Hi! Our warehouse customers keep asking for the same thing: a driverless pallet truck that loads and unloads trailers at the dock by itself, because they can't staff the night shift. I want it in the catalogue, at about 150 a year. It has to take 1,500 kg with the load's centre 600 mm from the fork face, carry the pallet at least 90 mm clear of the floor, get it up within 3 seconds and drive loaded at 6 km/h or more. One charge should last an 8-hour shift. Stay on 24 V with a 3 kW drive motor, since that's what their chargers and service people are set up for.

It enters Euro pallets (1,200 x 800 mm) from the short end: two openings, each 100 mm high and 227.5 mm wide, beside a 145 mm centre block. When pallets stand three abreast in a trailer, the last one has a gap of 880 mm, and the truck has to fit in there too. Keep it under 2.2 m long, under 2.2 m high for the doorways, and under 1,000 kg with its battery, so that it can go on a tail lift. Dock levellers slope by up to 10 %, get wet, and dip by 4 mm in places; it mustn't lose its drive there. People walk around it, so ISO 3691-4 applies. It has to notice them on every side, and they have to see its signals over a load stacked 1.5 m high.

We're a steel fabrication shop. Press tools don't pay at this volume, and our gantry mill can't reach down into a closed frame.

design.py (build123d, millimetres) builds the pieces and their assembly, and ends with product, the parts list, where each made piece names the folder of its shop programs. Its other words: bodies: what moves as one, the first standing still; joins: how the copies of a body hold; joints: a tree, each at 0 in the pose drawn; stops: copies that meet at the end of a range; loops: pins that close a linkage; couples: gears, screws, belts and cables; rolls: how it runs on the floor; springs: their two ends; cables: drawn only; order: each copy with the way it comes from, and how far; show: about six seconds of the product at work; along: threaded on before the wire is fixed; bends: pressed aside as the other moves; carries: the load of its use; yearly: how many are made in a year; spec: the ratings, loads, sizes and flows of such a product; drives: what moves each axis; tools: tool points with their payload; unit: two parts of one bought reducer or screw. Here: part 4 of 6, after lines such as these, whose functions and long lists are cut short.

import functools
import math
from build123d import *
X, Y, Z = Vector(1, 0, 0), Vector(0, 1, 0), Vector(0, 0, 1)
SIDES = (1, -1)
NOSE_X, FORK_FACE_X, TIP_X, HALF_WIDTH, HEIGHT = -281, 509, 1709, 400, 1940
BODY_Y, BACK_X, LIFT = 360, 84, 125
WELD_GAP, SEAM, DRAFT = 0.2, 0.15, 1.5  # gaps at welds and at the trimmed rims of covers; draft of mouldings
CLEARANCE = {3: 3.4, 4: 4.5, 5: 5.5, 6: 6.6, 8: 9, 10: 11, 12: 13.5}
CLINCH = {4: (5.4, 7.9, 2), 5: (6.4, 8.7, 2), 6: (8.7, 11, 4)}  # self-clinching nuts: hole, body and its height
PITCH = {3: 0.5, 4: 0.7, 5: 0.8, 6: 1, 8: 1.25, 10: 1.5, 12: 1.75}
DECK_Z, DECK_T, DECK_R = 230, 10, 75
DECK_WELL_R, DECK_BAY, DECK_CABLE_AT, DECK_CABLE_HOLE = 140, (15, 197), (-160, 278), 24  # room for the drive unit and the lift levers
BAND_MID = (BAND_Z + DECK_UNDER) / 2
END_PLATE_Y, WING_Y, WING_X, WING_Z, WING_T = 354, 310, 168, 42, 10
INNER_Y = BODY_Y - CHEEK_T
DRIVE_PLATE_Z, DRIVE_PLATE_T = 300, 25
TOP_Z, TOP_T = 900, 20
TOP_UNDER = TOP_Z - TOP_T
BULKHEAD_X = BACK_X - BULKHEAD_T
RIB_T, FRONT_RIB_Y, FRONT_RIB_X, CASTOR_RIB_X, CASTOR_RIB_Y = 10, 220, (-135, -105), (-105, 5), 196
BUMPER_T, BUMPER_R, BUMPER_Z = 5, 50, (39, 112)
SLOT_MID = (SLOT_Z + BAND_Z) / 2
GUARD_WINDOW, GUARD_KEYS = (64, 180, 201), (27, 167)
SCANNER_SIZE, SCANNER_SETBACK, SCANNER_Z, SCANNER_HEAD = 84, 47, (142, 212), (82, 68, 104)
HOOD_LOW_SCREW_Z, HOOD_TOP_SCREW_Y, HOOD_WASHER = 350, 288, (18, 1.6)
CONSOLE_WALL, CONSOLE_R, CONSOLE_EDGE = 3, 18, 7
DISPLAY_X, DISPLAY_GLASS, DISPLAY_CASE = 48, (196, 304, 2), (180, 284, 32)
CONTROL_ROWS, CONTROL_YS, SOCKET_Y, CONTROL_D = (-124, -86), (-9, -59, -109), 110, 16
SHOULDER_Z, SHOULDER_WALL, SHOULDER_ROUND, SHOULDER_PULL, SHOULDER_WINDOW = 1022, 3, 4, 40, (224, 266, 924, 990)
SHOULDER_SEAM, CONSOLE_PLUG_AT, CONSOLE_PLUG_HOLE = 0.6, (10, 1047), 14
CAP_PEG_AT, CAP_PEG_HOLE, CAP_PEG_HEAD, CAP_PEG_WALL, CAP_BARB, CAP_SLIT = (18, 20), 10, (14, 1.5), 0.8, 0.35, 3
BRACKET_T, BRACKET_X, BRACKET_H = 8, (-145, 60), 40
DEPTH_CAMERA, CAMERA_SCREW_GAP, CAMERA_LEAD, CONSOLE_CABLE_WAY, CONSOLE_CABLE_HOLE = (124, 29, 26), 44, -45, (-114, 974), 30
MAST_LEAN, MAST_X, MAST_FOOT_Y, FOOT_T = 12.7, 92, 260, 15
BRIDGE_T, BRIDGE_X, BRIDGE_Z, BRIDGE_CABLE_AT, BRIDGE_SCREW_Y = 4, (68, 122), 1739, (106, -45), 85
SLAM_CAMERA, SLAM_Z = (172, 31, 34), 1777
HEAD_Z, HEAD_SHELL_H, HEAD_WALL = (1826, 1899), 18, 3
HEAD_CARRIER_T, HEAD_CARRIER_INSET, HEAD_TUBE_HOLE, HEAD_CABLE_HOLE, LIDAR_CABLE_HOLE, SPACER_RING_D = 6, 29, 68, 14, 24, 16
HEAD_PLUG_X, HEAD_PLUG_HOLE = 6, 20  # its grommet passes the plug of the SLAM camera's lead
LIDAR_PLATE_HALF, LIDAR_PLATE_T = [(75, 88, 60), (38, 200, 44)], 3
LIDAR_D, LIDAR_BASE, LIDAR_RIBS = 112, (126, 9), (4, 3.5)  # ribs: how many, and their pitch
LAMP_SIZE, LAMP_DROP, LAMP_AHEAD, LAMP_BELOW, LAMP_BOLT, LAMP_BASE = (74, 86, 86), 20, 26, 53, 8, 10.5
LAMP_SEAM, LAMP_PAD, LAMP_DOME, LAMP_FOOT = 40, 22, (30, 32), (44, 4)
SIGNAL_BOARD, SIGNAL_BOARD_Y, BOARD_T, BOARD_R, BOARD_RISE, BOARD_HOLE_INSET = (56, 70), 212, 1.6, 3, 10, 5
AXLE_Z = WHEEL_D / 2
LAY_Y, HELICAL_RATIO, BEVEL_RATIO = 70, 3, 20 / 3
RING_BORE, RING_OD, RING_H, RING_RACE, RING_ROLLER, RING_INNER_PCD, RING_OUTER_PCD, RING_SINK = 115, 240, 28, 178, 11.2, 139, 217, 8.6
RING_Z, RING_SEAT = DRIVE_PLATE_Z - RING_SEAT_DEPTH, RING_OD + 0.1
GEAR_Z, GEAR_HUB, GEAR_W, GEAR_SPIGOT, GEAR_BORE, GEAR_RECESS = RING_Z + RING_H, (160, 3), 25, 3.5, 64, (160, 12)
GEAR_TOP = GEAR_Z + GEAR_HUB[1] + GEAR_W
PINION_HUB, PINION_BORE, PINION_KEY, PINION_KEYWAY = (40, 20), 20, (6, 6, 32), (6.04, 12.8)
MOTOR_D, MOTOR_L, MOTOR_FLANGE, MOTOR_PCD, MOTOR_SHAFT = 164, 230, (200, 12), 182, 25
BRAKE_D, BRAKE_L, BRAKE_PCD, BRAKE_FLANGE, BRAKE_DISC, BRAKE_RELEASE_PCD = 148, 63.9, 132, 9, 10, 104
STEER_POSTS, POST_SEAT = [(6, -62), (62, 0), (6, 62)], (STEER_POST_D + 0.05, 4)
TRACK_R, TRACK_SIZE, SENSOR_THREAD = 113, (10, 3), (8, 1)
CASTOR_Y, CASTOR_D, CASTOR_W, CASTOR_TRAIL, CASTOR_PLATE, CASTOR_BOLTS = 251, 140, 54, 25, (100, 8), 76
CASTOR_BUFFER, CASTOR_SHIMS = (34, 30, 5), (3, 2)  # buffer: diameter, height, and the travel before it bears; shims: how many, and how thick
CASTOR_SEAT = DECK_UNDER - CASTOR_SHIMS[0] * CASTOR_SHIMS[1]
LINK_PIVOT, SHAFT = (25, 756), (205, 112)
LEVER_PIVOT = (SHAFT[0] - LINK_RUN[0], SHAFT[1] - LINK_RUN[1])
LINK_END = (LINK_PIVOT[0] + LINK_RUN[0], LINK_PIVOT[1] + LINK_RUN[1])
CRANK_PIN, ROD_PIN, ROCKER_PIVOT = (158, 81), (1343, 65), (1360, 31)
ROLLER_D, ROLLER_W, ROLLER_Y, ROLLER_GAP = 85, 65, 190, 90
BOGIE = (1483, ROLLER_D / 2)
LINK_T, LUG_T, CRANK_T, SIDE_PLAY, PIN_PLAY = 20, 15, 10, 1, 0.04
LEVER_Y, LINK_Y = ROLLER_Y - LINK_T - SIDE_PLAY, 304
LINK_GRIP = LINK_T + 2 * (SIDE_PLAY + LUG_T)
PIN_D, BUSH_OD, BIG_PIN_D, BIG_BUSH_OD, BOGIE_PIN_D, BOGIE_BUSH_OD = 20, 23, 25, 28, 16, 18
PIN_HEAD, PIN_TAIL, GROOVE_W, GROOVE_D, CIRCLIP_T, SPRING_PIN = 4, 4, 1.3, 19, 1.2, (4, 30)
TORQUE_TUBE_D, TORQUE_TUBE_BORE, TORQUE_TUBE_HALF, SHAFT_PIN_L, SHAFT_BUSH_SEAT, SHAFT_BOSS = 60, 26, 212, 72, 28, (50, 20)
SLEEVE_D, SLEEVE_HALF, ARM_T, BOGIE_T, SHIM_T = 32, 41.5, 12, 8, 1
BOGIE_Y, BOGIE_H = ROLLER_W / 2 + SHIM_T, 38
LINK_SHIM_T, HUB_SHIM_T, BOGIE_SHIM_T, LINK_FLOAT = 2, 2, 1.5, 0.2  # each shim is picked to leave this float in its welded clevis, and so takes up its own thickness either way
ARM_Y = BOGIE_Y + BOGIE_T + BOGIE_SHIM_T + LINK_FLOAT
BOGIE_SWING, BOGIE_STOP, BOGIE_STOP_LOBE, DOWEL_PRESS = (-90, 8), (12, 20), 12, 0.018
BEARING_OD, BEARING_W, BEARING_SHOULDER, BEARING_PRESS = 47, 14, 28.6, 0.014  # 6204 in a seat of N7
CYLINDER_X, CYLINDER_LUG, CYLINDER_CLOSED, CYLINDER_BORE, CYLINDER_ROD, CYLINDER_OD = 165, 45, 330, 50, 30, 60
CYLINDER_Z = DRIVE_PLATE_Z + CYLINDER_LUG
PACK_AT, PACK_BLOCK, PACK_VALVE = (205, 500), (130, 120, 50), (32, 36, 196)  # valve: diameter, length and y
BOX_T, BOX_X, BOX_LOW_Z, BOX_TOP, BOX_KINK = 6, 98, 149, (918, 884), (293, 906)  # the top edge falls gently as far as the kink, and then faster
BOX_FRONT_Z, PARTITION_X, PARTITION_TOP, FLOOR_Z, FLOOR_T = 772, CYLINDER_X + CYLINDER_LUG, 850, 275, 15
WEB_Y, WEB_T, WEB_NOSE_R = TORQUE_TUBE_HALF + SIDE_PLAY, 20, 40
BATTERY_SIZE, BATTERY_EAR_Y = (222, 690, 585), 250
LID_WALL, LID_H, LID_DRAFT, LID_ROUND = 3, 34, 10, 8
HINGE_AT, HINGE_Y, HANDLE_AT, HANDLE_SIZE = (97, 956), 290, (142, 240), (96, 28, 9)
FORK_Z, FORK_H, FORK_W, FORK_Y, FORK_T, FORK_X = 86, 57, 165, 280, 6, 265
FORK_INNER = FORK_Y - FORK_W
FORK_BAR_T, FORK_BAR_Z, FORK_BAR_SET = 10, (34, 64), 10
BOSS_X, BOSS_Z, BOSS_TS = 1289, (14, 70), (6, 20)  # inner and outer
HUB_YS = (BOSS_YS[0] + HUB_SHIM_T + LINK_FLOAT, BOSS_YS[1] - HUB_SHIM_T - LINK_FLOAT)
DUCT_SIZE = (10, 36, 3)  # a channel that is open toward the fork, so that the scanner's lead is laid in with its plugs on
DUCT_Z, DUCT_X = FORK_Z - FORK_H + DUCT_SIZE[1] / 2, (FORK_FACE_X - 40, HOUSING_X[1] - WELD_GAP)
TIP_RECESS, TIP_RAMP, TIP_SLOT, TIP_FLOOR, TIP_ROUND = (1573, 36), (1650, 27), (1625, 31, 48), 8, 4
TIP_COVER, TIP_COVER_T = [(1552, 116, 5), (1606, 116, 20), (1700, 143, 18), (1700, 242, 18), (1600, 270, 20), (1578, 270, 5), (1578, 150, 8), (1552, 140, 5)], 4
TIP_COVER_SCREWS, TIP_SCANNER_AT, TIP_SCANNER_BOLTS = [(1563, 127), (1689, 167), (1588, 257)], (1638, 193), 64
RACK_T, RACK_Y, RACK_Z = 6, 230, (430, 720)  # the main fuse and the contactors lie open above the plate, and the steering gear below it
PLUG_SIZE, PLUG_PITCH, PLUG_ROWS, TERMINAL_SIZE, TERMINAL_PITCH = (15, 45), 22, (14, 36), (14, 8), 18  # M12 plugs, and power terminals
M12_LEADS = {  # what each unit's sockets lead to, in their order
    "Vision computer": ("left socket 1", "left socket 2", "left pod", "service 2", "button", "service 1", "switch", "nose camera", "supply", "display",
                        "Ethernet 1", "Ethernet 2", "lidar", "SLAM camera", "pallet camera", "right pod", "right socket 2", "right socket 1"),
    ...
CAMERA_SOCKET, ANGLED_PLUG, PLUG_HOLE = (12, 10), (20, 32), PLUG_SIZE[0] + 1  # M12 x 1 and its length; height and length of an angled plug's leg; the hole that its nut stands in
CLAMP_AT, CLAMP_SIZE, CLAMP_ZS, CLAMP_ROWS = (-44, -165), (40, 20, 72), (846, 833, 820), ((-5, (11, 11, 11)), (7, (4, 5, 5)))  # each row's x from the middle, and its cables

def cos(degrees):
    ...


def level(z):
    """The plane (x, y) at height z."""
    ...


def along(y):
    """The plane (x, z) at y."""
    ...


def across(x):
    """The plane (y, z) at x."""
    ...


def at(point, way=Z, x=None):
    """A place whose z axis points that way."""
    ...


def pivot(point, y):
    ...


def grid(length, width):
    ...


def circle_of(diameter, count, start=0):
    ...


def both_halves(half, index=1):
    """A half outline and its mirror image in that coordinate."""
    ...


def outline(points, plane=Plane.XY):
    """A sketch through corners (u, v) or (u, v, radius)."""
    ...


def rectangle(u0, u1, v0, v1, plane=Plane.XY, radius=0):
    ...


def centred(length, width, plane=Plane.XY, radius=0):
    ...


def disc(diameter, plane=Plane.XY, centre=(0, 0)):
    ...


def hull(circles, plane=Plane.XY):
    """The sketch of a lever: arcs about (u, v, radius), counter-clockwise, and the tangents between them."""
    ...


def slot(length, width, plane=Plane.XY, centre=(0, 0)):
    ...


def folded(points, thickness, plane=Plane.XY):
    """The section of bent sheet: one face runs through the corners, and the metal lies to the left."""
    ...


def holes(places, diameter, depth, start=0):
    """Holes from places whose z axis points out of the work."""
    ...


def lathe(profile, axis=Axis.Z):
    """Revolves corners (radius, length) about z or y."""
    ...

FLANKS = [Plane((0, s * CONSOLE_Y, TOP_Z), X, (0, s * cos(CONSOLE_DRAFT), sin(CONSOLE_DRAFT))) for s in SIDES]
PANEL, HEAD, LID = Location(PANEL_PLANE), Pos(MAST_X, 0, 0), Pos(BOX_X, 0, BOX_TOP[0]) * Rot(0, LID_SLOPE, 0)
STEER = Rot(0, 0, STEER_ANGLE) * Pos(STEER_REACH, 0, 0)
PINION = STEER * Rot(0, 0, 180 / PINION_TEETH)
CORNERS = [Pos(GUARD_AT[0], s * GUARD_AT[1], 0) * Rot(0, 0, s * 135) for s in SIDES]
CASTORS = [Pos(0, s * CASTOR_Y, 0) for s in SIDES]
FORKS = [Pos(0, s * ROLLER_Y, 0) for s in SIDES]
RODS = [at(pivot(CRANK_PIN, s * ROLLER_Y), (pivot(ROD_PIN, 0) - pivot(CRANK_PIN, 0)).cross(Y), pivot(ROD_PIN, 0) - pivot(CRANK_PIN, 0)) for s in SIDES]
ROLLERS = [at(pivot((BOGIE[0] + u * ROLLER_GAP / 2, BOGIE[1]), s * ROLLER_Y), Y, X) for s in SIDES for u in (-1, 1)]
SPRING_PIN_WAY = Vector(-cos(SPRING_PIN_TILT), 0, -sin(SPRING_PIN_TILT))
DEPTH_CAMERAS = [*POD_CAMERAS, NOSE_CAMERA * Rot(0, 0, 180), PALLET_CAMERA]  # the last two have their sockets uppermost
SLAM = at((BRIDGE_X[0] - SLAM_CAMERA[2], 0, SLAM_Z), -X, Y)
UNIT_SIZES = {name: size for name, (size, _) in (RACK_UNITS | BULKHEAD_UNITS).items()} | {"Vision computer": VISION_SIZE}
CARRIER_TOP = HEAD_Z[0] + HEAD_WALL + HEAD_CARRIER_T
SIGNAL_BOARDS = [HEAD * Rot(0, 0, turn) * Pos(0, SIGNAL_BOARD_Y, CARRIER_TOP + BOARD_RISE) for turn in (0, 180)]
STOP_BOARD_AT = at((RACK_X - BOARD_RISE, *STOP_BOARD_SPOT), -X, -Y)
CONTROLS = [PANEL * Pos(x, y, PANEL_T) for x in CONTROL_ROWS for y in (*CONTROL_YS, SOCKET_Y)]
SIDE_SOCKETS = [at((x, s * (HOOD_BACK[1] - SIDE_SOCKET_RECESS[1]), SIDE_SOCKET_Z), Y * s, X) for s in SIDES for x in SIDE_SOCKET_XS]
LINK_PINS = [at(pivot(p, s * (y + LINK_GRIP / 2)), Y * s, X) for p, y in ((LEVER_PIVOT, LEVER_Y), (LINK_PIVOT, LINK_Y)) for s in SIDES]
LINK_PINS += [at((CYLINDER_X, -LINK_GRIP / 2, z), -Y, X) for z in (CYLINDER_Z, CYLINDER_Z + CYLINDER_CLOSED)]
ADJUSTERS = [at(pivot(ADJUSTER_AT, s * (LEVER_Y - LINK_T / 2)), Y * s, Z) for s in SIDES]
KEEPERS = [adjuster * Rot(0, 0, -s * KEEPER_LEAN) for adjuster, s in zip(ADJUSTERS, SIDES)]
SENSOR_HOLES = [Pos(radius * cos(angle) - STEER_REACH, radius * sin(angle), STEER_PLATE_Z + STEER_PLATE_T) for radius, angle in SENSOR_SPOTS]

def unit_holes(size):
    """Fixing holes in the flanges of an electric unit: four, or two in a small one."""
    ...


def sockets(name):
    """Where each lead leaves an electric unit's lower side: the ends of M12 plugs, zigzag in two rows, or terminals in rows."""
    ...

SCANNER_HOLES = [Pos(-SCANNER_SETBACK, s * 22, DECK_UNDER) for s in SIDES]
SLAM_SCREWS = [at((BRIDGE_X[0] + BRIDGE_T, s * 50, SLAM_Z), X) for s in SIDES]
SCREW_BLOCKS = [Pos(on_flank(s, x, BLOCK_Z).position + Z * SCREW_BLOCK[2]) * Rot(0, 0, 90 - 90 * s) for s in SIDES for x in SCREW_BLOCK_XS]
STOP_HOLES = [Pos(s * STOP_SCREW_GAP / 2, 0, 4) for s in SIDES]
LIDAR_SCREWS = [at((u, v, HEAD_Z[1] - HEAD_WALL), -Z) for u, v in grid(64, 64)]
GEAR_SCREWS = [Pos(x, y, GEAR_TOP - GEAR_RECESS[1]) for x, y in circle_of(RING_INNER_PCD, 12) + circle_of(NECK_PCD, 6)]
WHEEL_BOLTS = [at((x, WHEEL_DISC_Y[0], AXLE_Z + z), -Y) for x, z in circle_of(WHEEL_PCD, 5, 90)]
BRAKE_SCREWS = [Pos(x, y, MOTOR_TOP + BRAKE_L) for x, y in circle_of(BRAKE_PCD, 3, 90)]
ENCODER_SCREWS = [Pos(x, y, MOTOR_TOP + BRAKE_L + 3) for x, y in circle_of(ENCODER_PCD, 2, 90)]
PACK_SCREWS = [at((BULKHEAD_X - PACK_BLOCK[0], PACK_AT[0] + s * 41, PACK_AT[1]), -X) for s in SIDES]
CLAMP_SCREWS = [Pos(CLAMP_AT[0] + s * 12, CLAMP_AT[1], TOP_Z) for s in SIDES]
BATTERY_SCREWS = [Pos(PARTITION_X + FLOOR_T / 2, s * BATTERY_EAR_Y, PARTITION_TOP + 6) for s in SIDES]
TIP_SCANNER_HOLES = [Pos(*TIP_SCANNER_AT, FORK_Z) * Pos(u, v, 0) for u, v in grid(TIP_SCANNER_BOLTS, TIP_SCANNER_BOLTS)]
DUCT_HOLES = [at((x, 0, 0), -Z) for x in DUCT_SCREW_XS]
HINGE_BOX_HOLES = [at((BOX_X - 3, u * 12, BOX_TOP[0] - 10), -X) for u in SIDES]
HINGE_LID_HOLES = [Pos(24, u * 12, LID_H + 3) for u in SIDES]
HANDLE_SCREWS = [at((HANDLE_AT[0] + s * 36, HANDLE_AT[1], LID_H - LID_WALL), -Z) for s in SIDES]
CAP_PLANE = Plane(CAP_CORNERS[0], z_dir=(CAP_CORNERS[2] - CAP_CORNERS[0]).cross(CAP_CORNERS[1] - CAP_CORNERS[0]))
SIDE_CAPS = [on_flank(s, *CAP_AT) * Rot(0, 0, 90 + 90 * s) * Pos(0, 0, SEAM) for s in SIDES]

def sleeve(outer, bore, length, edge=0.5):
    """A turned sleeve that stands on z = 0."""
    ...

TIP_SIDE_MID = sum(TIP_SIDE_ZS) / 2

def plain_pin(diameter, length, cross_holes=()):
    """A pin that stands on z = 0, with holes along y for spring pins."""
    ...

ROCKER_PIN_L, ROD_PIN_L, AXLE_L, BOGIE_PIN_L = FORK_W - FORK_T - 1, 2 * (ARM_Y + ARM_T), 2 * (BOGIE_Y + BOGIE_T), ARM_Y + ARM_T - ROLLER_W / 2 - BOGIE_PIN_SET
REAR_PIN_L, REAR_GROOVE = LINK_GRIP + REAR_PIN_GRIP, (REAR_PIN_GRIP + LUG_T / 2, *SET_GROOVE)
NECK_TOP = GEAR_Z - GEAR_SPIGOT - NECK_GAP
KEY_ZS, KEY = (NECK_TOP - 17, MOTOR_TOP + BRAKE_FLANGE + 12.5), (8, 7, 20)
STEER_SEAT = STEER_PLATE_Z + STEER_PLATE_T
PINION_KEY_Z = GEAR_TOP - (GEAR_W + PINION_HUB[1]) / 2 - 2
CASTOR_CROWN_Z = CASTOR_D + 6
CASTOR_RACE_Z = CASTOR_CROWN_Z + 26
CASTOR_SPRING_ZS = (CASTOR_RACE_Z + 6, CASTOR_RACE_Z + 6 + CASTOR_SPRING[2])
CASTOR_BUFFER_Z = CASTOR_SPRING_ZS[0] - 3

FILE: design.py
def make_castor_fork():
    gap, axle = CASTOR_W / 2 + 1, (-CASTOR_TRAIL, CASTOR_D / 2)
    with BuildPart() as fork:
        lathe([(0, CASTOR_CROWN_Z), (40, CASTOR_CROWN_Z), (40, CASTOR_RACE_Z - 0.05), (15.05, CASTOR_RACE_Z - 0.05), (15.05, CASTOR_RACE_Z - 11.95), (22.1, CASTOR_RACE_Z - 11.95),
               (22.1, CASTOR_RACE_Z - 18.1), (0, CASTOR_RACE_Z - 18.1)])
        extrude(rectangle(-36, 28, -gap - 6, gap + 6, level(CASTOR_CROWN_Z)), 7, Z)
        for s in SIDES:
            extrude(outline([(-36, CASTOR_CROWN_Z), (axle[0] - 20, axle[1] - 20, 17), (axle[0] + 16, axle[1] - 20, 17), (28, CASTOR_CROWN_Z)], along(s * gap)), 6, Y * s)
        extrude(disc(PIN_D - PIN_PLAY, along(0), axle), gap + 8, Y, both=True)
    return fork.part


def make_castor_wheel():
    r, half = CASTOR_D / 2, CASTOR_W / 2
    with BuildPart() as wheel:
        lathe([(PIN_D / 2, -half - 0.5), (28, -half - 0.5), (30, -12), (50, -12), (52, -half), (r, -half, 5), (r, half, 5), (52, half), (50, 12), (30, 12), (28, half + 0.5), (PIN_D / 2, half + 0.5)], Axis.Y)
    return wheel.part


def make_load_roller():
    r, half, seat = ROLLER_D / 2, ROLLER_W / 2, (BEARING_OD - BEARING_PRESS) / 2
    with BuildPart() as roller:
        lathe([(20, BEARING_W - half), (seat, BEARING_W - half), (seat, -half), (r, -half, 2), (r, half, 2), (seat, half), (seat, half - BEARING_W), (20, half - BEARING_W)])
    return roller.part


def make_roller_inner_ring():
    with BuildPart() as ring:
        extrude(disc(BEARING_SHOULDER) - disc(PIN_D), BEARING_W, Z)
    return ring.part


def make_roller_outer_ring():
    with BuildPart() as ring:
        lathe([(BEARING_SHOULDER / 2 + 0.05, 0.3), (19, 0.3), (19, 0), (BEARING_OD / 2, 0), (BEARING_OD / 2, BEARING_W), (19, BEARING_W), (19, BEARING_W - 0.3), (BEARING_SHOULDER / 2 + 0.05, BEARING_W - 0.3)])
    return ring.part


# Bought units: hydraulics and electrics

PISTON_Z, PISTON_H, PORT_Z = 51, 40, 42


def cylinder_eye(z, way):
    extrude(outline([(-20, z + way * 30), (-25, z - way * 25, 22), (25, z - way * 25, 22), (20, z + way * 30)], along(0)), LINK_T / 2, Y, both=True)
    holes([at((0, LINK_T / 2, z), Y)], PIN_D + 0.1, LINK_T)


def make_cylinder_barrel():
    r, bore, gland, top = CYLINDER_OD / 2, CYLINDER_BORE / 2, PISTON_Z + PISTON_H + LIFT, CYLINDER_CLOSED - 41
    with BuildPart() as barrel:
        lathe([(0, 29), (r - 2, 29), (r, 31), (r, top - 2), (r - 2, top), (CYLINDER_ROD / 2 + 0.05, top), (CYLINDER_ROD / 2 + 0.05, gland), (bore, gland), (bore, PISTON_Z), (0, PISTON_Z)])
        cylinder_eye(0, 1)
        extrude(disc(22, along(r - 4), (0, PORT_Z)), 16, Y)
        for z in (PISTON_Z + PISTON_H / 2, PISTON_Z + PISTON_H / 2 + LIFT):  # end switches
            extrude(rectangle(-6, 6, z - 14, z + 14, along(2 - r), 2), 12, -Y)
    return barrel.part


def make_cylinder_ram():
    with BuildPart() as ram:
        lathe([(0, PISTON_Z), (CYLINDER_BORE / 2 - 0.05, PISTON_Z), (CYLINDER_BORE / 2 - 0.05, PISTON_Z + PISTON_H), (CYLINDER_ROD / 2, PISTON_Z + PISTON_H), (CYLINDER_ROD / 2, CYLINDER_CLOSED - 28), (0, CYLINDER_CLOSED - 28)])
        cylinder_eye(CYLINDER_CLOSED, -1)
    return ram.part


def make_power_pack():
    (length, width, height), (y, z) = PACK_BLOCK, PACK_AT
    middle = (BULKHEAD_X - length / 2, y)
    with BuildPart() as pack:
        extrude(rectangle(BULKHEAD_X - length, BULKHEAD_X, y - width / 2, y + width / 2, level(z - height / 2), 4), height, Z)
        extrude(disc(114, level(z + height / 2), middle), 175, Z)  # motor
        extrude(disc(118, level(z - height / 2), middle), 140, -Z)  # tank
        fillet(pack.edges().group_by(Axis.Z)[0] + pack.edges().group_by(Axis.Z)[-1], 12)
        extrude(disc(PACK_VALVE[0], across(BULKHEAD_X - length), (PACK_VALVE[2], z)), PACK_VALVE[1], -X)  # lowering valve
        for u in SIDES:
            extrude(disc(8, level(z + height / 2 + 175), (middle[0] + u * 20, y)), 14, Z)
        holes(PACK_SCREWS, CLEARANCE[10], length)
    return pack.part


def make_battery():
    length, width, height = BATTERY_SIZE
    front = PARTITION_X + FLOOR_T
    with BuildPart() as battery:
        extrude(rectangle(front, front + length, -width / 2, width / 2, level(FLOOR_Z), 8), height, Z)
        for s in SIDES:
            extrude(rectangle(PARTITION_X - 2, front + 5, s * BATTERY_EAR_Y - 25, s * BATTERY_EAR_Y + 25, level(PARTITION_TOP), 3), 6, Z)
            extrude(rectangle(front + 80, front + 160, s * 310 - 5, s * 310 + 5, level(FLOOR_Z + height)), 22, Z)  # lifting eyes
            holes([at((front + 120, s * 310 + 5, FLOOR_Z + height + 9), Y)], 14, 10)
        for s in SIDES:  # main socket and charging socket, both under the lid
            extrude(rectangle(front + 10, front + 70, s * 20, s * 120, level(FLOOR_Z + height), 5), 28, Z)
        holes(BATTERY_SCREWS, CLEARANCE[8], 6)
    return battery.part


def electric_unit(name, screw, fins=0):
    """A case on a flanged base, with keyed sockets on its lower side. The leads' M12 plugs are drawn as part of it"""
    width, height, depth = UNIT_SIZES[name]
    diameter, length = (PLUG_SIZE[0], PLUG_SIZE[1] + TERMINAL_SIZE[1]) if name in M12_LEADS else TERMINAL_SIZE
    with BuildPart() as unit:
        extrude(centred(width, height, radius=4), 3, Z)
        extrude(rectangle(14 - width / 2, width / 2 - 14, 8 - height / 2, height / 2, radius=3), depth, Z)
        if fins:
            with Locations((0, 4, depth)), GridLocations((width - 40) / fins, 1, fins, 1):
                Box(5, height, 16, mode=Mode.SUBTRACT)
        extrude([disc(diameter, Plane(mouth)) for mouth in sockets(name).values()], length, Y)
        holes(unit_holes(UNIT_SIZES[name]), CLEARANCE[screw], 3)
    return unit.part


def make_vision_computer():
    return electric_unit("Vision computer", 5, 18)


def make_safety_controller():
    return electric_unit("Safety controller", 5)


def make_vehicle_controller():
    return electric_unit("Vehicle controller", 5)


def make_ethernet_switch():
    return electric_unit("Ethernet switch", 5)


def make_converter():
    return electric_unit("Converter", 5, 9)


def make_traction_inverter():
    return electric_unit("Traction inverter", 6, 10)


def make_steering_controller():
    return electric_unit("Steering controller", 6, 6)


def make_main_contactor():
    return electric_unit("Main contactor", 6)


def make_main_fuse():
    return electric_unit("Main fuse", 6)


def make_steering_fuse():
    return electric_unit("Steering fuse", 6)


def make_battery_plug():
    return electric_unit("Battery plug", 6)


def make_pump_contactor():
    return electric_unit("Pump contactor", 6)


# Bought units: sensors, lamps and controls


def make_scanner():
    low, high = SCANNER_Z
    with BuildPart() as scanner:
        extrude(centred(SCANNER_SIZE, SCANNER_SIZE, Plane((-SCANNER_SETBACK, 0, low)), 8), high - low, Z)
        holes(SCANNER_HOLES, 5, 20)
    return scanner.part


def make_scanner_head():
    wide, narrow, low = SCANNER_HEAD
    with BuildPart() as head:
        lathe([(0, low), (narrow / 2, low, 3), (narrow / 2 + 2, low + 12), (wide / 2, SCANNER_Z[0] - 7), (wide / 2, SCANNER_Z[0]), (0, SCANNER_Z[0])])
    return head.part


def make_scanner_display():
    (width, sill, top), (keys, keys_low) = GUARD_WINDOW, GUARD_KEYS
    with BuildPart() as display:
        extrude(outline(both_halves([(keys / 2 - 6, keys_low + 4), (keys / 2 - 6, sill - 3), (1, sill - 3), (1, sill + 4), (width / 2 - 2, sill + 4), (width / 2 - 2, top - 3)], 0),
                        across(SCANNER_SIZE / 2 - SCANNER_SETBACK)), 1, X)
    return display.part


def make_tip_scanner():
    top = FORK_Z - TIP_COVER_T
    with BuildPart() as scanner:
        extrude(centred(SCANNER_SIZE - 2, SCANNER_SIZE - 2, level(top), 12), top - TIP_SLOT[2] - 2, -Z)
        lathe([(0, TIP_SLOT[1] - 6), (22, TIP_SLOT[1] - 6), (30, TIP_SLOT[2] + 2), (0, TIP_SLOT[2] + 2)])
        holes([Pos(-TIP_SCANNER_AT[0], -TIP_SCANNER_AT[1], 0) * hole for hole in TIP_SCANNER_HOLES], 5, 16)
    return scanner.part


def camera(size, lenses, screw_gap, socket):
    """A bar camera that looks along z from its face at z = 0."""
    length, width, depth = size
    with BuildPart() as bar:
        extrude(slot(length, width), depth, -Z)
        fillet(bar.faces().sort_by(Axis.Z)[-1].edges(), 2)
        extrude(slot(length - 6, width - 6), 0.5, -Z, mode=Mode.SUBTRACT)  # the glass lies in a bezel
        holes([Pos(x, 0, 0) for x in lenses], width - 10, 1.5)
        for x in lenses:
            extrude(disc(width - 18, level(-1.5), (x, 0)), 0.8, Z)
        holes([at((s * screw_gap / 2, 0, -depth), -Z) for s in SIDES], 4, 10)
        extrude(disc(CAMERA_SOCKET[0], level(-depth), (socket, 0)), CAMERA_SOCKET[1], -Z)
    return bar.part

def make_depth_camera():
    return camera(DEPTH_CAMERA, (-47, -25, 47), CAMERA_SCREW_GAP, CAMERA_LEAD)


def make_slam_camera():
    return camera(SLAM_CAMERA, (-62, 62), 2 * SLAM_SCREWS[0].position.Y, 0)


def make_pod_plug():
    r, length = PLUG_SIZE[0] / 2, PLUG_SIZE[1]
    with BuildPart() as plug:
        lathe([(0, 0), (r, 0), (r, 11), (r - 1, 11), (r - 1, length - 14), (4, length), (0, length)])
        holes([Rot(180, 0, 0)], CAMERA_SOCKET[0], CAMERA_SOCKET[1] + 0.5)
    return plug.part


def make_camera_plug():
    (height, length), r = ANGLED_PLUG, PLUG_SIZE[0] / 2
    with BuildPart() as plug:
        lathe([(0, 0), (r, 0), (r, 11), (r - 1, 11), (r - 1, height + r - 1, 2), (0, height + r - 1)])
        extrude(disc(2 * r - 4, across(0), (0, height)), length, X)
        holes([Rot(180, 0, 0)], CAMERA_SOCKET[0], CAMERA_SOCKET[1] + 0.5)
    return plug.part


def make_lidar():
    (base_d, base_h), low = LIDAR_BASE, HEAD_Z[1] + LIDAR_PLATE_T
    with BuildPart() as lidar:
        lathe([(0, low), (base_d / 2, low), (base_d / 2, low + base_h, 2), (LIDAR_D / 2, low + base_h), (LIDAR_D / 2, HEIGHT, 3), (0, HEIGHT)])
        count, pitch = LIDAR_RIBS
        extrude([disc(LIDAR_D + 2, plane) - disc(LIDAR_D - 1.6, plane) for plane in (level(HEIGHT - 5 - k * pitch) for k in range(count))], 1.2, -Z, mode=Mode.SUBTRACT)
        holes(LIDAR_SCREWS, 5, 18)
    return lidar.part


def make_lamp():
    depth, width, height = LAMP_SIZE
    front, back = LAMP_AHEAD + depth / 2, LAMP_AHEAD - depth / 2
    face = lambda x, inset: centred(width - 2 * inset, height - 2 * inset, Plane((x, 0, -LAMP_BELOW), Y, X), 10)
    with BuildPart() as lamp:
        loft([face(back, 13), face(back + 10, 4), face(back + 26, 0), face(front - 22, 0), face(front, 3)], ruled=True)
        extrude(face(back + LAMP_SEAM + 1, -1) - face(back + LAMP_SEAM + 1, 0.8), 1, X, mode=Mode.SUBTRACT)  # seam between bezel and heat sink
        with Locations((back, 0, -LAMP_BELOW)), GridLocations(1, 7, 1, 10):
            Box(2 * LAMP_SEAM - 20, 3.5, height + 2, mode=Mode.SUBTRACT)  # cooling fins
        extrude(face(front, 8), 3, -X, mode=Mode.SUBTRACT)
        with Locations((front, 0, -LAMP_BELOW)):  # the rim stands proud at its corners only
            Box(4, width, height - 2 * LAMP_PAD, mode=Mode.SUBTRACT)
            Box(4, width - 2 * LAMP_PAD, height, mode=Mode.SUBTRACT)
        extrude(hull([(0, 0, 8), (14, -16, 10)], along(0)), 12, Y, both=True)
        holes([at((0, 12, 0), Y)], LAMP_BOLT, 24)
    return lamp.part


def make_lamp_lens():
    (depth, width, height), (dome, pitch) = LAMP_SIZE, LAMP_DOME
    seat = Plane((LAMP_AHEAD + depth / 2 - 3, 0, -LAMP_BELOW), Y, X)
    with BuildPart() as lens:
        extrude(centred(width - 16, height - 16, seat, 10), 1, X)
        extrude([disc(dome, seat.offset(1), spot) for spot in grid(pitch, pitch)], 1.5, X, taper=70)
    return lens.part


def make_lamp_bracket():
    with BuildPart() as bracket:
        extrude(disc(LAMP_FOOT[0]), LAMP_FOOT[1], -Z)
        extrude(centred(30, 32, radius=4), LAMP_BASE, -Z)
        for s in SIDES:
            extrude(outline([(-11, -LAMP_BASE), (-8, -LAMP_DROP - 8, 7), (8, -LAMP_DROP - 8, 7), (11, -LAMP_BASE)], along(s * 12)), 4, Y * s)
            extrude(disc(13, along(s * 16), (0, -LAMP_DROP)), 9, Y * s)
        fillet(bracket.edges().filter_by(lambda e: abs(e.center().Y) > 24), 5)  # domed bolt head and cap nut
        extrude(disc(LAMP_BOLT, along(0), (0, -LAMP_DROP)), 16, Y, both=True)  # the bolt that clamps the lamp at its tilt
        holes([Pos()], 8, LAMP_BASE)
    return bracket.part


STOP_TRAVEL = 4


def make_stop_collar():
    with BuildPart() as collar:
        lathe([(0, -22), (8, -22), (8, 0), (22, 0), (22, 4), (14, 4), (13.5, 9), (11, 13), (4.05, 13), (4.05, 6), (6.05, 6), (6.05, 3 - STOP_TRAVEL), (0, 3 - STOP_TRAVEL)])
        holes(STOP_HOLES, CLEARANCE[4], 4)
    return collar.part


def make_stop_button():
    with BuildPart() as button:
        lathe([(0, 3), (6, 3), (6, 6), (4, 6), (4, 17.5), (14, 17.5), (14, 30, 3), (0, 30)])
    return button.part


def make_display():
    with BuildPart() as display:
        extrude(centred(*DISPLAY_GLASS[:2], radius=4), DISPLAY_GLASS[2], Z)
        extrude(centred(*DISPLAY_CASE[:2], radius=4), DISPLAY_CASE[2], -Z)
    return display.part


def panel_device(front):
    """A control or socket for a 16 mm hole: front is its profile above the panel."""
    with BuildPart() as device:
        lathe([(0, -22), (CONTROL_D / 2, -22), (CONTROL_D / 2, 0), *front])
    return device.part


def make_capped_socket():
    with BuildPart() as socket:
        add(panel_device([(14, 0), (14, 7), (10.5, 7), (10.5, 9), (12, 9), (12, 15), (11, 15), (11, 16), (12, 16), (12, 19, 1), (0, 19)]))
        holes([Pos(x, y, 7) for x, y in circle_of(29.4, 12, 15)], 3, 6)  # knurl
        extrude(folded([(12, 2), (18, 2, 3), (18, 18, 3), (10, 18)], 1.2, along(0)), 2.5, Y, both=True)  # the cap's tether
    return socket.part


def make_service_socket():
    return panel_device([(12, 0), (12, 4), (8, 4), (8, 9), (5, 9), (5, 4), (0, 4)])


def make_mode_selector():
    with BuildPart() as selector:
        add(panel_device([(15, 0), (15, 10), (14, 10), (13, 32, 3), (0, 32)]))
        holes([Pos(x, y, 32) for x, y in circle_of(28.6, 16)], 3, 20)  # knurl
    return selector.part


def make_push_button():
    return panel_device([(11, 0), (10, 3), (7, 3), (7, 4), (0, 4)])


def make_key_switch():
    with BuildPart() as switch:
        add(panel_device([(11, 0), (10, 5), (0, 5)]))
        extrude(outline([(-4, 5), (4, 5), (4, 14), (11, 18, 3), (9, 36, 7), (-9, 36, 7), (-11, 18, 3), (-4, 14)], along(0)), 2, Y, both=True)
    return switch.part


def make_hinge_leaf():
    with BuildPart() as leaf:
        extrude(outline([(BOX_X - 3, BOX_TOP[0] - 17), (BOX_X, BOX_TOP[0] - 17), (BOX_X, BOX_TOP[0] - 2), (BOX_X - 0.5, HINGE_AT[1] - 8), (BOX_X - 3, HINGE_AT[1] - 8)], along(0)), 20, Y, both=True)
        for s in SIDES:
            extrude(hull([(*HINGE_AT, 6), (BOX_X - 3, HINGE_AT[1] - 12, 2.5)], along(s * 10.1)), 9.9, Y * s)
        extrude(disc(5.9, along(0), HINGE_AT), 11, Y, both=True)
        holes(HINGE_BOX_HOLES, CLEARANCE[5], 3)
    return leaf.part


def make_hinge_flap():
    axis = (LID.inverse() * Pos(pivot(HINGE_AT, 0))).position
    with BuildPart() as flap:
        extrude(rectangle(4, 34, -20, 20, level(LID_H), 3), 3, Z)
        extrude(rectangle(axis.X, 6, -10, 10, level(LID_H)), 3, Z)
        extrude(disc(12, along(0), (axis.X, axis.Z)), 10, Y, both=True)
        holes([at((axis.X, 10, axis.Z), Y)], 5.9, 20)
        holes(HINGE_LID_HOLES, CLEARANCE[5], 3)
    return flap.part


def make_lid_handle():
    length, width, height = HANDLE_SIZE
    with BuildPart() as handle:
        extrude(centred(length, width, Plane((*HANDLE_AT, LID_H)), 4), height, Z)
        extrude(rectangle(HANDLE_AT[0] - 28, HANDLE_AT[0] + 28, HANDLE_AT[1] - width / 2, HANDLE_AT[1] + 4, level(LID_H)), height - 3, Z, mode=Mode.SUBTRACT)
        extrude(centred(length + 8, width + 6, Plane((*HANDLE_AT, LID_H)), 3), 1.5, Z)  # its base
        holes(HANDLE_SCREWS, 5, LID_WALL + height - 1)
    return handle.part


# Standard parts

HEX_KEY = {3: 2.5, 4: 3, 5: 4, 6: 5, 8: 6, 10: 8, 12: 10}
CAP_HEAD = {3: 5.5, 4: 7, 5: 8.5, 6: 10, 8: 13, 10: 16, 12: 18}
BUTTON_HEAD = {3: (5.7, 1.65), 4: (7.6, 2.2), 5: (9.5, 2.75), 6: (10.5, 3.3)}


def hexagon(flats, plane=Plane.XY):
    return outline(circle_of(flats / cos(30), 6), plane)


@functools.cache
def screw(standard, d, length):
    """ISO 4762, ISO 7380, ISO 10642 or ISO 4026, with its socket."""
    r = d / 2
    if standard == "ISO4762":
        head = [(r, 0), (CAP_HEAD[d] / 2, 0), (CAP_HEAD[d] / 2, 0.9 * d), (CAP_HEAD[d] / 2 - 0.1 * d, d), (0, d)]
    elif standard == "ISO7380":
        wide, high = BUTTON_HEAD[d]
        head = [(r, 0), (wide / 2, 0), (wide / 2, 0.15 * high), (0.42 * wide, 0.6 * high), (0.22 * wide, high), (0, high)]
    elif standard == "ISO10642":
        head = [(r, -0.62 * d), (1.12 * d, 0), (0, 0)]
    else:
        head = [(r, 0), (0, 0)]
    with BuildPart() as part:
        lathe([(0, -length), (r - 0.5, -length), (r, 0.5 - length), *head])
        extrude(hexagon({"ISO4762": HEX_KEY[d], "ISO4026": r}.get(standard, 0.6 * d), level(head[-1][1])), 0.4 * d, -Z, mode=Mode.SUBTRACT)
    return part.part


def make_shoulder_screw():
    with BuildPart() as part:
        lathe([(0, -13), (0.4, -13), (2.1, -9.64), (2.1, 0), (4, 0), (4, 2), (2.6, 3.5), (0, 3.5)])
    return part.part


def nut(d, flats, height):
    with BuildPart() as part:
        extrude(hexagon(flats) - disc(d), height, Z)
    return part.part


def make_lock_nut():
    return nut(5, 8, 6.2)


def make_sensor_nut():
    return nut(8, 13, 4)


def clinch_nut(d):
    hole, body, height = CLINCH[d]
    with BuildPart() as part:
        lathe([(d / 2, -0.9), (hole / 2, -0.9), (hole / 2, 0), (body / 2, 0), (body / 2, height), (d / 2, height)])
    return part.part


def make_housing_nut():
    return clinch_nut(4)


def make_cover_nut():
    return clinch_nut(5)


def make_bridge_nut():
    return clinch_nut(6)


def make_spacer_ring():  # takes a screw's clamp past the head's plastic shell
    with BuildPart() as ring:
        extrude(disc(SPACER_RING_D) - disc(CLEARANCE[8]), HEAD_WALL, -Z)
    return ring.part


def make_cap_peg():  # four legs with a ramp both ways, so that the side cap is pulled off by hand to free the hood
    r, grip, (head, height) = CAP_PEG_HOLE / 2 - 0.1, CONSOLE_WALL + SEAM, CAP_PEG_HEAD
    bore, barb = r - CAP_PEG_WALL, CAP_PEG_HOLE / 2 + CAP_BARB
    with BuildPart() as peg:
        lathe([(bore, 0), (r, 0), (r, -grip), (barb, r - barb - grip), (barb, -grip - 1), (r - 0.2, -grip - 3), (bore, -grip - 3)])
        with PolarLocations(0, 2, angular_range=180):
            Box(2 * CAP_PEG_HOLE, CAP_SLIT, 2 * CAP_PEG_HOLE, mode=Mode.SUBTRACT)
        extrude(disc(head), height, Z)
    return peg.part


def grommet(hole, grip):
    """A rubber grommet whose groove takes a plate under z = 0."""
    r, bore, lip = hole / 2, hole / 2 - 1.5, hole / 2 + 1.5
    with BuildPart() as ring:
        lathe([(bore, 1.5), (lip, 1.5, 1), (lip, 0), (r, 0), (r, -grip), (lip, -grip), (r - 0.5, -grip - 2), (bore, -grip - 2)])
    return ring.part


def make_head_grommet():
    return grommet(HEAD_CABLE_HOLE, HEAD_WALL + HEAD_CARRIER_T)


def make_plug_grommet():
    return grommet(HEAD_PLUG_HOLE, HEAD_WALL + HEAD_CARRIER_T)


def make_bridge_grommet():
    return grommet(HEAD_CABLE_HOLE, BRIDGE_T)


def make_deck_grommet():
    return grommet(DECK_CABLE_HOLE, DECK_T)


def make_console_plug():
    with BuildPart() as plug:
        add(grommet(CONSOLE_PLUG_HOLE, CONSOLE_WALL))
        extrude(disc(CONSOLE_PLUG_HOLE), 1.5, Z)
    return plug.part


def make_cable_clamp():  # keeps the pull of the steered motor's cables off the inverter's terminals
    (x, y), (length, width, height) = CLAMP_AT, CLAMP_SIZE
    with BuildPart() as clamp:
        extrude(rectangle(x - length / 2, x + length / 2, y - width / 2, y + width / 2, level(TOP_UNDER), 3), height, -Z)
        for offset, cables in CLAMP_ROWS:
            for z, d in zip(CLAMP_ZS, cables):
                holes([at((x + offset, y + width / 2, z), Y)], d + 0.2, width)
        holes(CLAMP_SCREWS, 6, TOP_T + 14)
    return clamp.part


def make_panel_nut():
    return nut(CONTROL_D, 19, 3)


def standoff(d, flats, length, stud):
    with BuildPart() as post:
        extrude(hexagon(flats), length, Z)
        extrude(disc(d), stud, -Z)
        holes([Pos(0, 0, length)], d, min(length - 2, 12))
    return post.part


SPACER_L = HEAD_Z[1] - HEAD_WALL - CARRIER_TOP


def make_head_spacer():
    return standoff(5, 8, SPACER_L, HEAD_CARRIER_T)


def make_board_standoff():
    return standoff(3, 5.5, BOARD_RISE, RACK_T)


def bush(bore, outer, length):
    return sleeve(outer, bore, length, 0.3)


def make_bush():
    return bush(PIN_D, BUSH_OD, LINK_T)


def make_shaft_bush():
    return bush(BIG_PIN_D, BIG_BUSH_OD, BIG_PIN_D)


def make_bogie_bush():
    return bush(BOGIE_PIN_D, BOGIE_BUSH_OD, BOGIE_T)


def make_hood_washer():
    with BuildPart() as washer:
        extrude(disc(HOOD_WASHER[0]) - disc(6.4), HOOD_WASHER[1], Z)
    return washer.part


def shim(thickness, bore=PIN_D, outer=28):
    with BuildPart() as ring:
        extrude(disc(outer) - disc(bore + 0.1), thickness, Z)
    return ring.part


def make_shim_ring():
    return shim(SHIM_T)


def make_link_shim():
    return shim(LINK_SHIM_T)


def make_hub_shim():
    return shim(HUB_SHIM_T)


def make_bogie_shim():
    return shim(BOGIE_SHIM_T, BOGIE_PIN_D, 22)


def make_link_circlip():
    inner, lug, back = GROOVE_D / 2, 4, 2.6
    with BuildPart() as ring:
        extrude(disc(2 * inner + 1.6 * back, centre=(0, 0.2 * back)), CIRCLIP_T, Z)
        extrude(rectangle(-6, 6, -inner - lug + 1, -inner + 2, radius=1), CIRCLIP_T, Z)
        holes([Pos(0, 0, CIRCLIP_T)], 2 * inner, CIRCLIP_T)
        extrude(rectangle(-1.8, 1.8, -inner - lug, 0), CIRCLIP_T, Z, mode=Mode.SUBTRACT)
    return ring.part


def slotted_pin(d, length):
    with BuildPart() as pin:
        extrude(disc(d) - disc(0.6 * d), length / 2, Z, both=True)
        extrude(rectangle(-0.06 * d, 0.06 * d, -d, 0), length / 2, Z, both=True, mode=Mode.SUBTRACT)
    return pin.part


def make_spring_pin():
    return slotted_pin(*SPRING_PIN)


def make_bogie_stop():
    return plain_pin(BOGIE_STOP[0] + DOWEL_PRESS, BOGIE_STOP[1])


# Where the copies stand; the right side comes first

HERE = [Location()]


def both_hands(middle):
    """A piece that is even about that plane, as drawn and turned over for the left side."""
    flip = lambda v: Vector(v.X, -v.Y, v.Z)
    return [Location(), at(flip(middle.origin), -flip(middle.z_dir), flip(middle.x_dir)) * Location(middle).inverse()]


def abreast(*ys, x=0, z=0):
    return [Pos(x, s * y, z) for s in SIDES for y in ys]


def on_axis(point, *runs):
    """Things that stand on z = 0, along a cross axis: each run is the y where one starts and the way it points."""
    return [at(pivot(point, s * y), Y * s * way, X) for s in SIDES for y, way in runs]


LUG_GAP = (LINK_GRIP - LUG_T) / 2
BUSHES = [*on_axis(LEVER_PIVOT, (LEVER_Y - LINK_T / 2, 1)), *on_axis(LINK_PIVOT, (LINK_Y - LINK_T / 2, 1)), *on_axis(LINK_END, (LINK_Y - LINK_T / 2, 1)), *on_axis(CRANK_PIN, (ROLLER_Y - LINK_T / 2, 1))]
BEARINGS = [roller * Rot(turn, 0, 0) * Pos(0, 0, ROLLER_W / 2 - BEARING_W) for roller in ROLLERS for turn in (0, 180)]
BOGIE_PLATES = [fork * Pos(BOGIE[0], u * (BOGIE_Y + BOGIE_T / 2), BOGIE[1]) for fork in FORKS for u in SIDES]
ROCKER_ARMS = [fork * Pos(0, u * (ARM_Y + ARM_T / 2), 0) for fork in FORKS for u in SIDES]
BOGIE_PINS = on_axis(BOGIE, *((ROLLER_Y + u * (ARM_Y + ARM_T), u) for u in SIDES))
LOCKING_LUGS = abreast(LINK_Y - LUG_GAP, x=PARTITION_X, z=LINK_END[1])
PANEL_DEVICES = [CONTROLS[k] for k in (0, 2, 1, 4, 5, 6, 3, 7)] + SIDE_SOCKETS
CAMERA_SOCKETS = [camera * at((CAMERA_LEAD, 0, -DEPTH_CAMERA[2]), -Z, Y) for camera in DEPTH_CAMERAS] + [SLAM * at((0, 0, -SLAM_CAMERA[2]), -Z, X)]
DUCTS = [at((0, s * (FORK_INNER - DUCT_SIZE[0]), DUCT_Z), Y * s, X) for s in SIDES]
DUCT_SCREWS = [duct * hole for duct in DUCTS for hole in DUCT_HOLES]
TIP_SCANNERS = [Pos(TIP_SCANNER_AT[0], s * TIP_SCANNER_AT[1], 0) for s in SIDES]

GREY, BLACK, ORANGE, ZINC = "#d2d3d4 paint", "#1b1b1c plastic", "#ff7a00 plastic", "zinc steel"
S355, C45, CRMO, ALUMINIUM = "structural steel S355", "steel C45", "alloy steel 42CrMo4", "aluminium 5052-H32"

# Made pieces: material, finish and places
MADE = {
    "Deck": (S355, GREY, HERE),
    "Front band": (S355, GREY, HERE),
    "Side band": (S355, GREY, both_hands(level(BAND_MID))),
    "Tongue": (S355, GREY, HERE),
    "End plate": (S355, GREY, both_hands(across(BACK_X - WING_T / 2))),
    "Wing": (S355, GREY, abreast(WING_Y + WING_T / 2)),
    "Right cheek": (S355, GREY, HERE),
    "Left cheek": (S355, GREY, HERE),
    "Castor rib": (S355, GREY, abreast(CASTOR_RIB_Y)),
    "Drive plate": (S355, GREY, HERE),
    "Lever lug": (S355, GREY, abreast(LEVER_Y - LUG_GAP, LEVER_Y + LUG_GAP)),
    "Cylinder beam": (S355, GREY, HERE),
    "Cylinder lug": (S355, GREY, [place * Rot(0, 90, 0) for place in abreast(LUG_GAP, x=CYLINDER_X, z=DRIVE_PLATE_Z)] + abreast(LUG_GAP, x=PARTITION_X, z=CYLINDER_Z + CYLINDER_CLOSED)),
    "Bulkhead": (S355, GREY, HERE),
    "Front link lug": (S355, GREY, abreast(LINK_Y - LUG_GAP, LINK_Y + LUG_GAP, x=BULKHEAD_X, z=LINK_PIVOT[1])),
    "Front rib": (S355, GREY, both_hands(along(FRONT_RIB_Y))),
    "Top plate": (S355, GREY, HERE),
    "Console bracket": (S355, GREY, both_hands(FLANKS[0].offset(-CONSOLE_WALL - BRACKET_T / 2))),
    "Bumper skirt": (S355, GREY, HERE),
    "Bumper cap": (S355, GREY, both_hands(CAP_PLANE.offset(BUMPER_T / 2))),
    "Slot floor": (S355, GREY, HERE),
    "Front slot wall": (S355, GREY, HERE),
    "Slot plate": (S355, GREY, HERE),
    "Side slot wall": (S355, GREY, both_hands(level(SLOT_MID))),
    "Right side plate": (S355, GREY, HERE),
    "Left side plate": (S355, GREY, HERE),
    "Right nose plate": (S355, GREY, HERE),
    "Left nose plate": (S355, GREY, HERE),
    "Nose cover": (S355, GREY, HERE),
    "Nose housing": ("ABS", BLACK, HERE),
    "Scanner guard": (S355, GREY, CORNERS),
    "Scanner bracket": (S355, ZINC, CORNERS),
    "Hood": ("ABS", ORANGE, HERE),
    "Badge plate": (ALUMINIUM, GREY, HERE),
    "Console": ("ABS", BLACK, HERE),
    "Panel frame": (S355, ZINC, [PANEL]),
    "Panel": (ALUMINIUM, "#4a4b4d paint", [PANEL]),
    "Bezel": ("ABS", BLACK, [PANEL]),
    "Side cap": ("PA12", BLACK, SIDE_CAPS),
    "Right pod": ("PA12", BLACK, HERE),
    "Left pod": ("PA12", BLACK, HERE),
    "Right shoulder": ("ABS", BLACK, HERE),
    "Left shoulder": ("ABS", BLACK, HERE),
    "Screw block": ("ABS", BLACK, SCREW_BLOCKS),
    "Slot filler": ("ABS", BLACK, both_hands(level(SHOULDER_Z - SHOULDER_WALL / 2))),
    "Right mast tube": ("mild steel S235", GREY, HERE),
    "Left mast tube": ("mild steel S235", GREY, HERE),
    "Mast foot": (S355, GREY, abreast(MAST_FOOT_Y)),
    "Bridge": (S355, GREY, HERE),
    "Right stop boss": ("PA12", "#c4c5c6 plastic", HERE),
    "Left stop boss": ("PA12", "#c4c5c6 plastic", HERE),
    "Lower head shell": ("ABS", BLACK, [HEAD]),
    "Light band": ("PC", "#2a2b2d plastic", [HEAD]),
    "Upper head shell": ("ABS", BLACK, [HEAD]),
    "Head carrier": (ALUMINIUM, "aluminium", [HEAD]),
    "Lidar plate": (ALUMINIUM, "black paint", [HEAD]),
    "Signal board": ("FR4", "green", SIGNAL_BOARDS),
    "Stop board": ("FR4", "green", [STOP_BOARD_AT]),
    "Electronics plate": (ALUMINIUM, "aluminium", HERE),
    "Ring gear": (C45, "steel", HERE),
    "Steering pinion": (CRMO, "steel", [PINION]),
    "Steering plate": (S355, ZINC, [STEER]),
    "Steering post": (S355, ZINC, [STEER * Pos(x, y, DRIVE_PLATE_Z - POST_SEAT[1]) for x, y in STEER_POSTS]),
    "Box wall": (S355, GREY, HERE),
    "Box front": (S355, GREY, HERE),
    "Partition": (S355, GREY, HERE),
    "Rear link lug": (S355, GREY, abreast(LINK_Y + LUG_GAP, x=PARTITION_X, z=LINK_END[1])),
    "Box floor": (S355, GREY, HERE),
    "Skirt": (S355, GREY, abreast(INNER_Y - BOX_T / 2)),
    "Fork web": (S355, GREY, both_hands(along(WEB_Y + WEB_T / 2))),
    "Shaft boss": (S355, GREY, [at(pivot(SHAFT, s * (WEB_Y + WEB_T)), Y * s, -Z) for s in SIDES]),
    "Inner web": (S355, GREY, abreast(FORK_INNER - RIB_T / 2)),
    "Outer web": (S355, GREY, abreast(FORK_Y + RIB_T / 2)),
    "Camera bracket": (S355, GREY, HERE),
    "Fork": (S355, GREY, abreast(FORK_INNER + FORK_W / 2)),
    "Fork bar": (S355, GREY, abreast(FORK_INNER + FORK_T + FORK_BAR_T / 2, FORK_Y - FORK_T - FORK_BAR_T / 2)),
    "Right wheel housing": (S355, GREY, HERE),
    "Left wheel housing": (S355, GREY, HERE),
    "Inner boss": (S355, GREY, both_hands(along(FORK_INNER + FORK_T + BOSS_TS[0] / 2))),
    "Outer boss": (S355, GREY, both_hands(along(FORK_Y - FORK_T - BOSS_TS[1] / 2))),
    "Cable duct": ("mild steel S235", GREY, DUCTS),
    "Right fork tip": ("cast steel", GREY, HERE),
    "Left fork tip": ("cast steel", GREY, HERE),
    "Right tip cover": (S355, GREY, HERE),
    "Left tip cover": (S355, GREY, HERE),
    "Tip side cover": (S355, GREY, both_hands(level(TIP_SIDE_MID))),
    "Lid": ("ABS", BLACK, [LID]),
    "Torque tube": (S355, GREY, [at(pivot(SHAFT, 0), Y, X)]),
    "Lift lever": (S355, GREY, abreast(LEVER_Y)),
    "Crank": (S355, GREY, abreast(ROLLER_Y + (LINK_T + CRANK_T) / 2 + SIDE_PLAY)),
    "Upper link": (S355, ZINC, abreast(LINK_Y)),
    "Push rod": (S355, ZINC, RODS),
    "Rod sleeve": (S355, ZINC, on_axis(ROD_PIN, (ROLLER_Y - SLEEVE_HALF, 1))),
    "Rocker hub": (S355, "#3a3b3d paint", on_axis(ROCKER_PIVOT, (HUB_YS[0], 1))),
    "Rocker arm": (S355, "#3a3b3d paint", ROCKER_ARMS),
    "Bogie plate": (S355, ZINC, BOGIE_PLATES),
    "Link pin": (CRMO, "steel", LINK_PINS),
    "Eccentric pin": (CRMO, "steel", ADJUSTERS),
    "Keeper plate": (S355, ZINC, KEEPERS),
    "Shaft pin": (CRMO, "steel", on_axis(SHAFT, (TORQUE_TUBE_HALF - BIG_PIN_D, 1))),
    "Rocker pin": (CRMO, "steel", on_axis(ROCKER_PIVOT, (FORK_INNER, 1))),
    "Rod pin": (CRMO, "steel", [at(pivot(ROD_PIN, s * ROLLER_Y - ROD_PIN_L / 2), Y, SPRING_PIN_WAY.cross(Y)) for s in SIDES]),
    "Bogie pin": (CRMO, "steel", BOGIE_PINS),
    "Roller axle": (CRMO, "steel", [roller * Pos(0, 0, -AXLE_L / 2) for roller in ROLLERS]),
    "Rear link pin": (CRMO, "steel", on_axis(LINK_END, (LINK_Y + LINK_GRIP / 2 - REAR_PIN_L, 1))),
    "Locking lug": (S355, GREY, LOCKING_LUGS),
    "Duct boss": ("mild steel S235", GREY, [screw * Pos(0, 0, -DUCT_SIZE[0]) for screw in DUCT_SCREWS]),
    "Castor shim": (S355, ZINC, [castor * Pos(0, 0, CASTOR_SEAT + k * CASTOR_SHIMS[1]) for castor in CASTORS for k in range(CASTOR_SHIMS[0])]),
}


def threaded_holes(places, size, start, end, pitch=None):
    """Threads of a bought unit, between two depths below the places of their screws."""
    return [{"male": False, "d": size, "pitch": pitch or PITCH[size], "from": (p * Pos(0, 0, -start)).position, "to": (p * Pos(0, 0, -end)).position} for p in places]


def under(screws, grip):
    """The places of nuts, that far down their screws."""
    return [screw * Pos(0, 0, -grip) * Rot(180, 0, 0) for screw in screws]


def stud(size, start, end, pitch=None, x=0):
    return [{"male": True, "d": size, "pitch": pitch or PITCH[size], "from": [x, 0, start], "to": [x, 0, end]}]


def camera_socket(size, x):
    return stud(CAMERA_SOCKET[0], -size[2], -size[2] - CAMERA_SOCKET[1], 1, x)

RING, GEARBOX = "bolted crossed roller bearing 115 x 240 x 28, static 135 kN", "helical bevel gearbox 20:1 for a wheel of 230, oil filled, with taper roller bearings and lip seal"
MOTOR, BRAKE = "AC traction motor 24 V 3 kW S2-60, 3320 rpm, with a sensor bearing of 64 pulses and a temperature sensor", "electromagnetic motor brake 24 V 40 W, spring applied, 32 N m, with holes for release screws"
STEER_MOTOR, CASTOR = "brushless steering motor 24 V 400 W with multi-turn absolute encoder and planetary gearbox 50:1", "sprung swivel castor, travel 8, preloaded to 0.75 kN, 60 N/mm, with a buffer, polyurethane 140 x 54, plate 100 x 100, 7 kN"
CYLINDER, SCANNER = "hydraulic cylinder 50/30 x 125, single acting, 210 bar, with two-channel end switches", "safety laser scanner 24 V 4 W, 275 degrees"
LAMP, STOP = "LED floor spot lamp 24 V 10 W on a swivel bracket", "emergency stop 24 V on a flange of 44, twist release, 2 NC"
HINGE, SLOTTED_PIN, PANEL_THREAD = "torque hinge 40 wide, 2 N m", "spring pin ISO 8752 4 x 30", stud(CONTROL_D, 0, -22, 1)
PLUG_THREAD = threaded_holes([Rot(180, 0, 0)], CAMERA_SOCKET[0], 0, CAMERA_SOCKET[1] + 0.5, 1)
SENSORS, SENSOR_STUD = [STEER * hole * Pos(0, 0, GEAR_TOP + 1 - STEER_SEAT) for hole in SENSOR_HOLES], stud(SENSOR_THREAD[0], 0, 30, SENSOR_THREAD[1])

# Bought pieces: name as sold, material, finish, grams, places and threads
BOUGHT = {
    "Steering outer ring": (RING, "steel", "steel", 3971, [Pos(0, 0, RING_Z)]),
    "Steering inner ring": (RING, "steel", "steel", 2829, [Pos(0, 0, RING_Z)], threaded_holes([Pos(x, y, RING_H) for x, y in circle_of(RING_INNER_PCD, 12)], 8, 0, RING_H)),
    "Gear case": (GEARBOX, "cast iron", "#2d2f33 paint", 21000, HERE, threaded_holes(GEAR_SCREWS[12:], 8, GEAR_TOP - GEAR_RECESS[1] - NECK_TOP, 45)),
    "Wheel shaft": (GEARBOX, "steel", "steel", 3200, [Pos(0, 0, AXLE_Z)], threaded_holes([Pos(0, 0, -AXLE_Z) * bolt for bolt in WHEEL_BOLTS], 12, 12, 28)),
    "Lay shaft": (GEARBOX, "steel", "steel", 1800, [Pos(0, LAY_Y, 0)]),
    "Input pinion": (GEARBOX, "steel", "steel", 550, HERE),
    "Drive wheel": ("drive wheel 230 x 90, grooved wet-grip polyurethane on cast iron, friction 0.5 on wet steel, 5 bolts", "cast iron", "#d9954a plastic", 10500, [Pos(0, 0, AXLE_Z)]),
    "Traction motor": (MOTOR, "aluminium", "aluminium", 18000, HERE, threaded_holes(BRAKE_SCREWS, 6, BRAKE_L, BRAKE_L + 18)),
    "Motor rotor": (MOTOR, "steel", "steel", 8700, HERE),
    "Motor key": ("parallel key DIN6885 A 8 x 7 x 20, steel C45", "steel", "steel", 8, [at((MOTOR_SHAFT / 2 - 4, 0, z), X, Z) for z in KEY_ZS]),
    "Brake": (BRAKE, "steel", "blackened steel", 4930, HERE, threaded_holes(ENCODER_SCREWS, 4, 3, 15)),
    "Brake disc": (BRAKE, "steel", "steel", 415, HERE),
    "Encoder": ("safety encoder 24 V, two channels, hollow shaft 12", "aluminium", BLACK, 200, HERE),
    "Steering motor": (STEER_MOTOR, "steel", "black paint", 5200, [STEER]),
    "Steering shaft": (STEER_MOTOR, "steel", "steel", 400, [PINION]),
    "Pinion key": ("parallel key DIN6885 A 6 x 6 x 32, steel C45", "steel", "steel", 9, [PINION * at((PINION_BORE / 2 - 3.5, 0, PINION_KEY_Z), X, Z)]),
    "Steering sensor": ("gear tooth sensor M8 x 1, 24 V, two channels", "steel", "steel", 30, SENSORS[:1], SENSOR_STUD),
    "Home sensor": ("inductive safety sensor M8 x 1, 24 V, two channels, range 1.5", "steel", "steel", 30, SENSORS[1:], SENSOR_STUD),
    "Sensor nut": ("ISO4035 M8x1", None, None, None, [STEER * hole for hole in SENSOR_HOLES]),
    "Castor plate": (CASTOR, "steel", ZINC, 1750, CASTORS),
    "Castor stem": (CASTOR, "steel", "steel", 730, CASTORS),
    "Castor spring": (CASTOR, "spring steel", "blackened steel", 470, [castor * Pos(0, 0, CASTOR_SPRING_ZS[0]) for castor in CASTORS]),
    "Castor buffer": (CASTOR, "TPU", "#d9954a plastic", 33, [castor * Pos(0, 0, CASTOR_BUFFER_Z) for castor in CASTORS]),
    "Castor fork": (CASTOR, "steel", ZINC, 1600, CASTORS),
    "Castor wheel": (CASTOR, "cast iron", "#d9954a plastic", 2600, [castor * Pos(-CASTOR_TRAIL, 0, CASTOR_D / 2) for castor in CASTORS]),
    "Load roller": ("load roller 85 x 65, polyurethane on steel, seats 47", "steel", "#d9a66e plastic", 1100, ROLLERS),
    "Roller outer ring": ("BEARING 6204", None, None, None, BEARINGS),
    "Roller inner ring": ("BEARING 6204", None, None, None, BEARINGS),
    "Shim ring": ("shim ring DIN 988 20 x 28 x 1", "steel", "steel", 2.4, [bearing * Pos(0, 0, BEARING_W) for bearing in BEARINGS]),
    "Bush": ("wrapped composite bush 20 x 23 x 20", "steel", "tin-plated steel", 15.2, BUSHES),
    "Rod bush": ("wrapped composite bush 20 x 23 x 20", "steel", "tin-plated steel", 15.2, on_axis(ROD_PIN, (ROLLER_Y + SLEEVE_HALF, -1), (ROLLER_Y - SLEEVE_HALF, 1))),
    "Rocker bush": ("wrapped composite bush 20 x 23 x 20", "steel", "tin-plated steel", 15.2, on_axis(ROCKER_PIVOT, (HUB_YS[1], -1), (HUB_YS[0], 1))),
    "Shaft bush": ("wrapped composite bush 25 x 28 x 25", "steel", "tin-plated steel", 23.4, on_axis(SHAFT, (TORQUE_TUBE_HALF, -1))),
    "Bogie bush": ("wrapped composite bush 16 x 18 x 8", "steel", "tin-plated steel", 3.2, [plate * at((0, -BOGIE_T / 2, 0), Y) for plate in BOGIE_PLATES]),
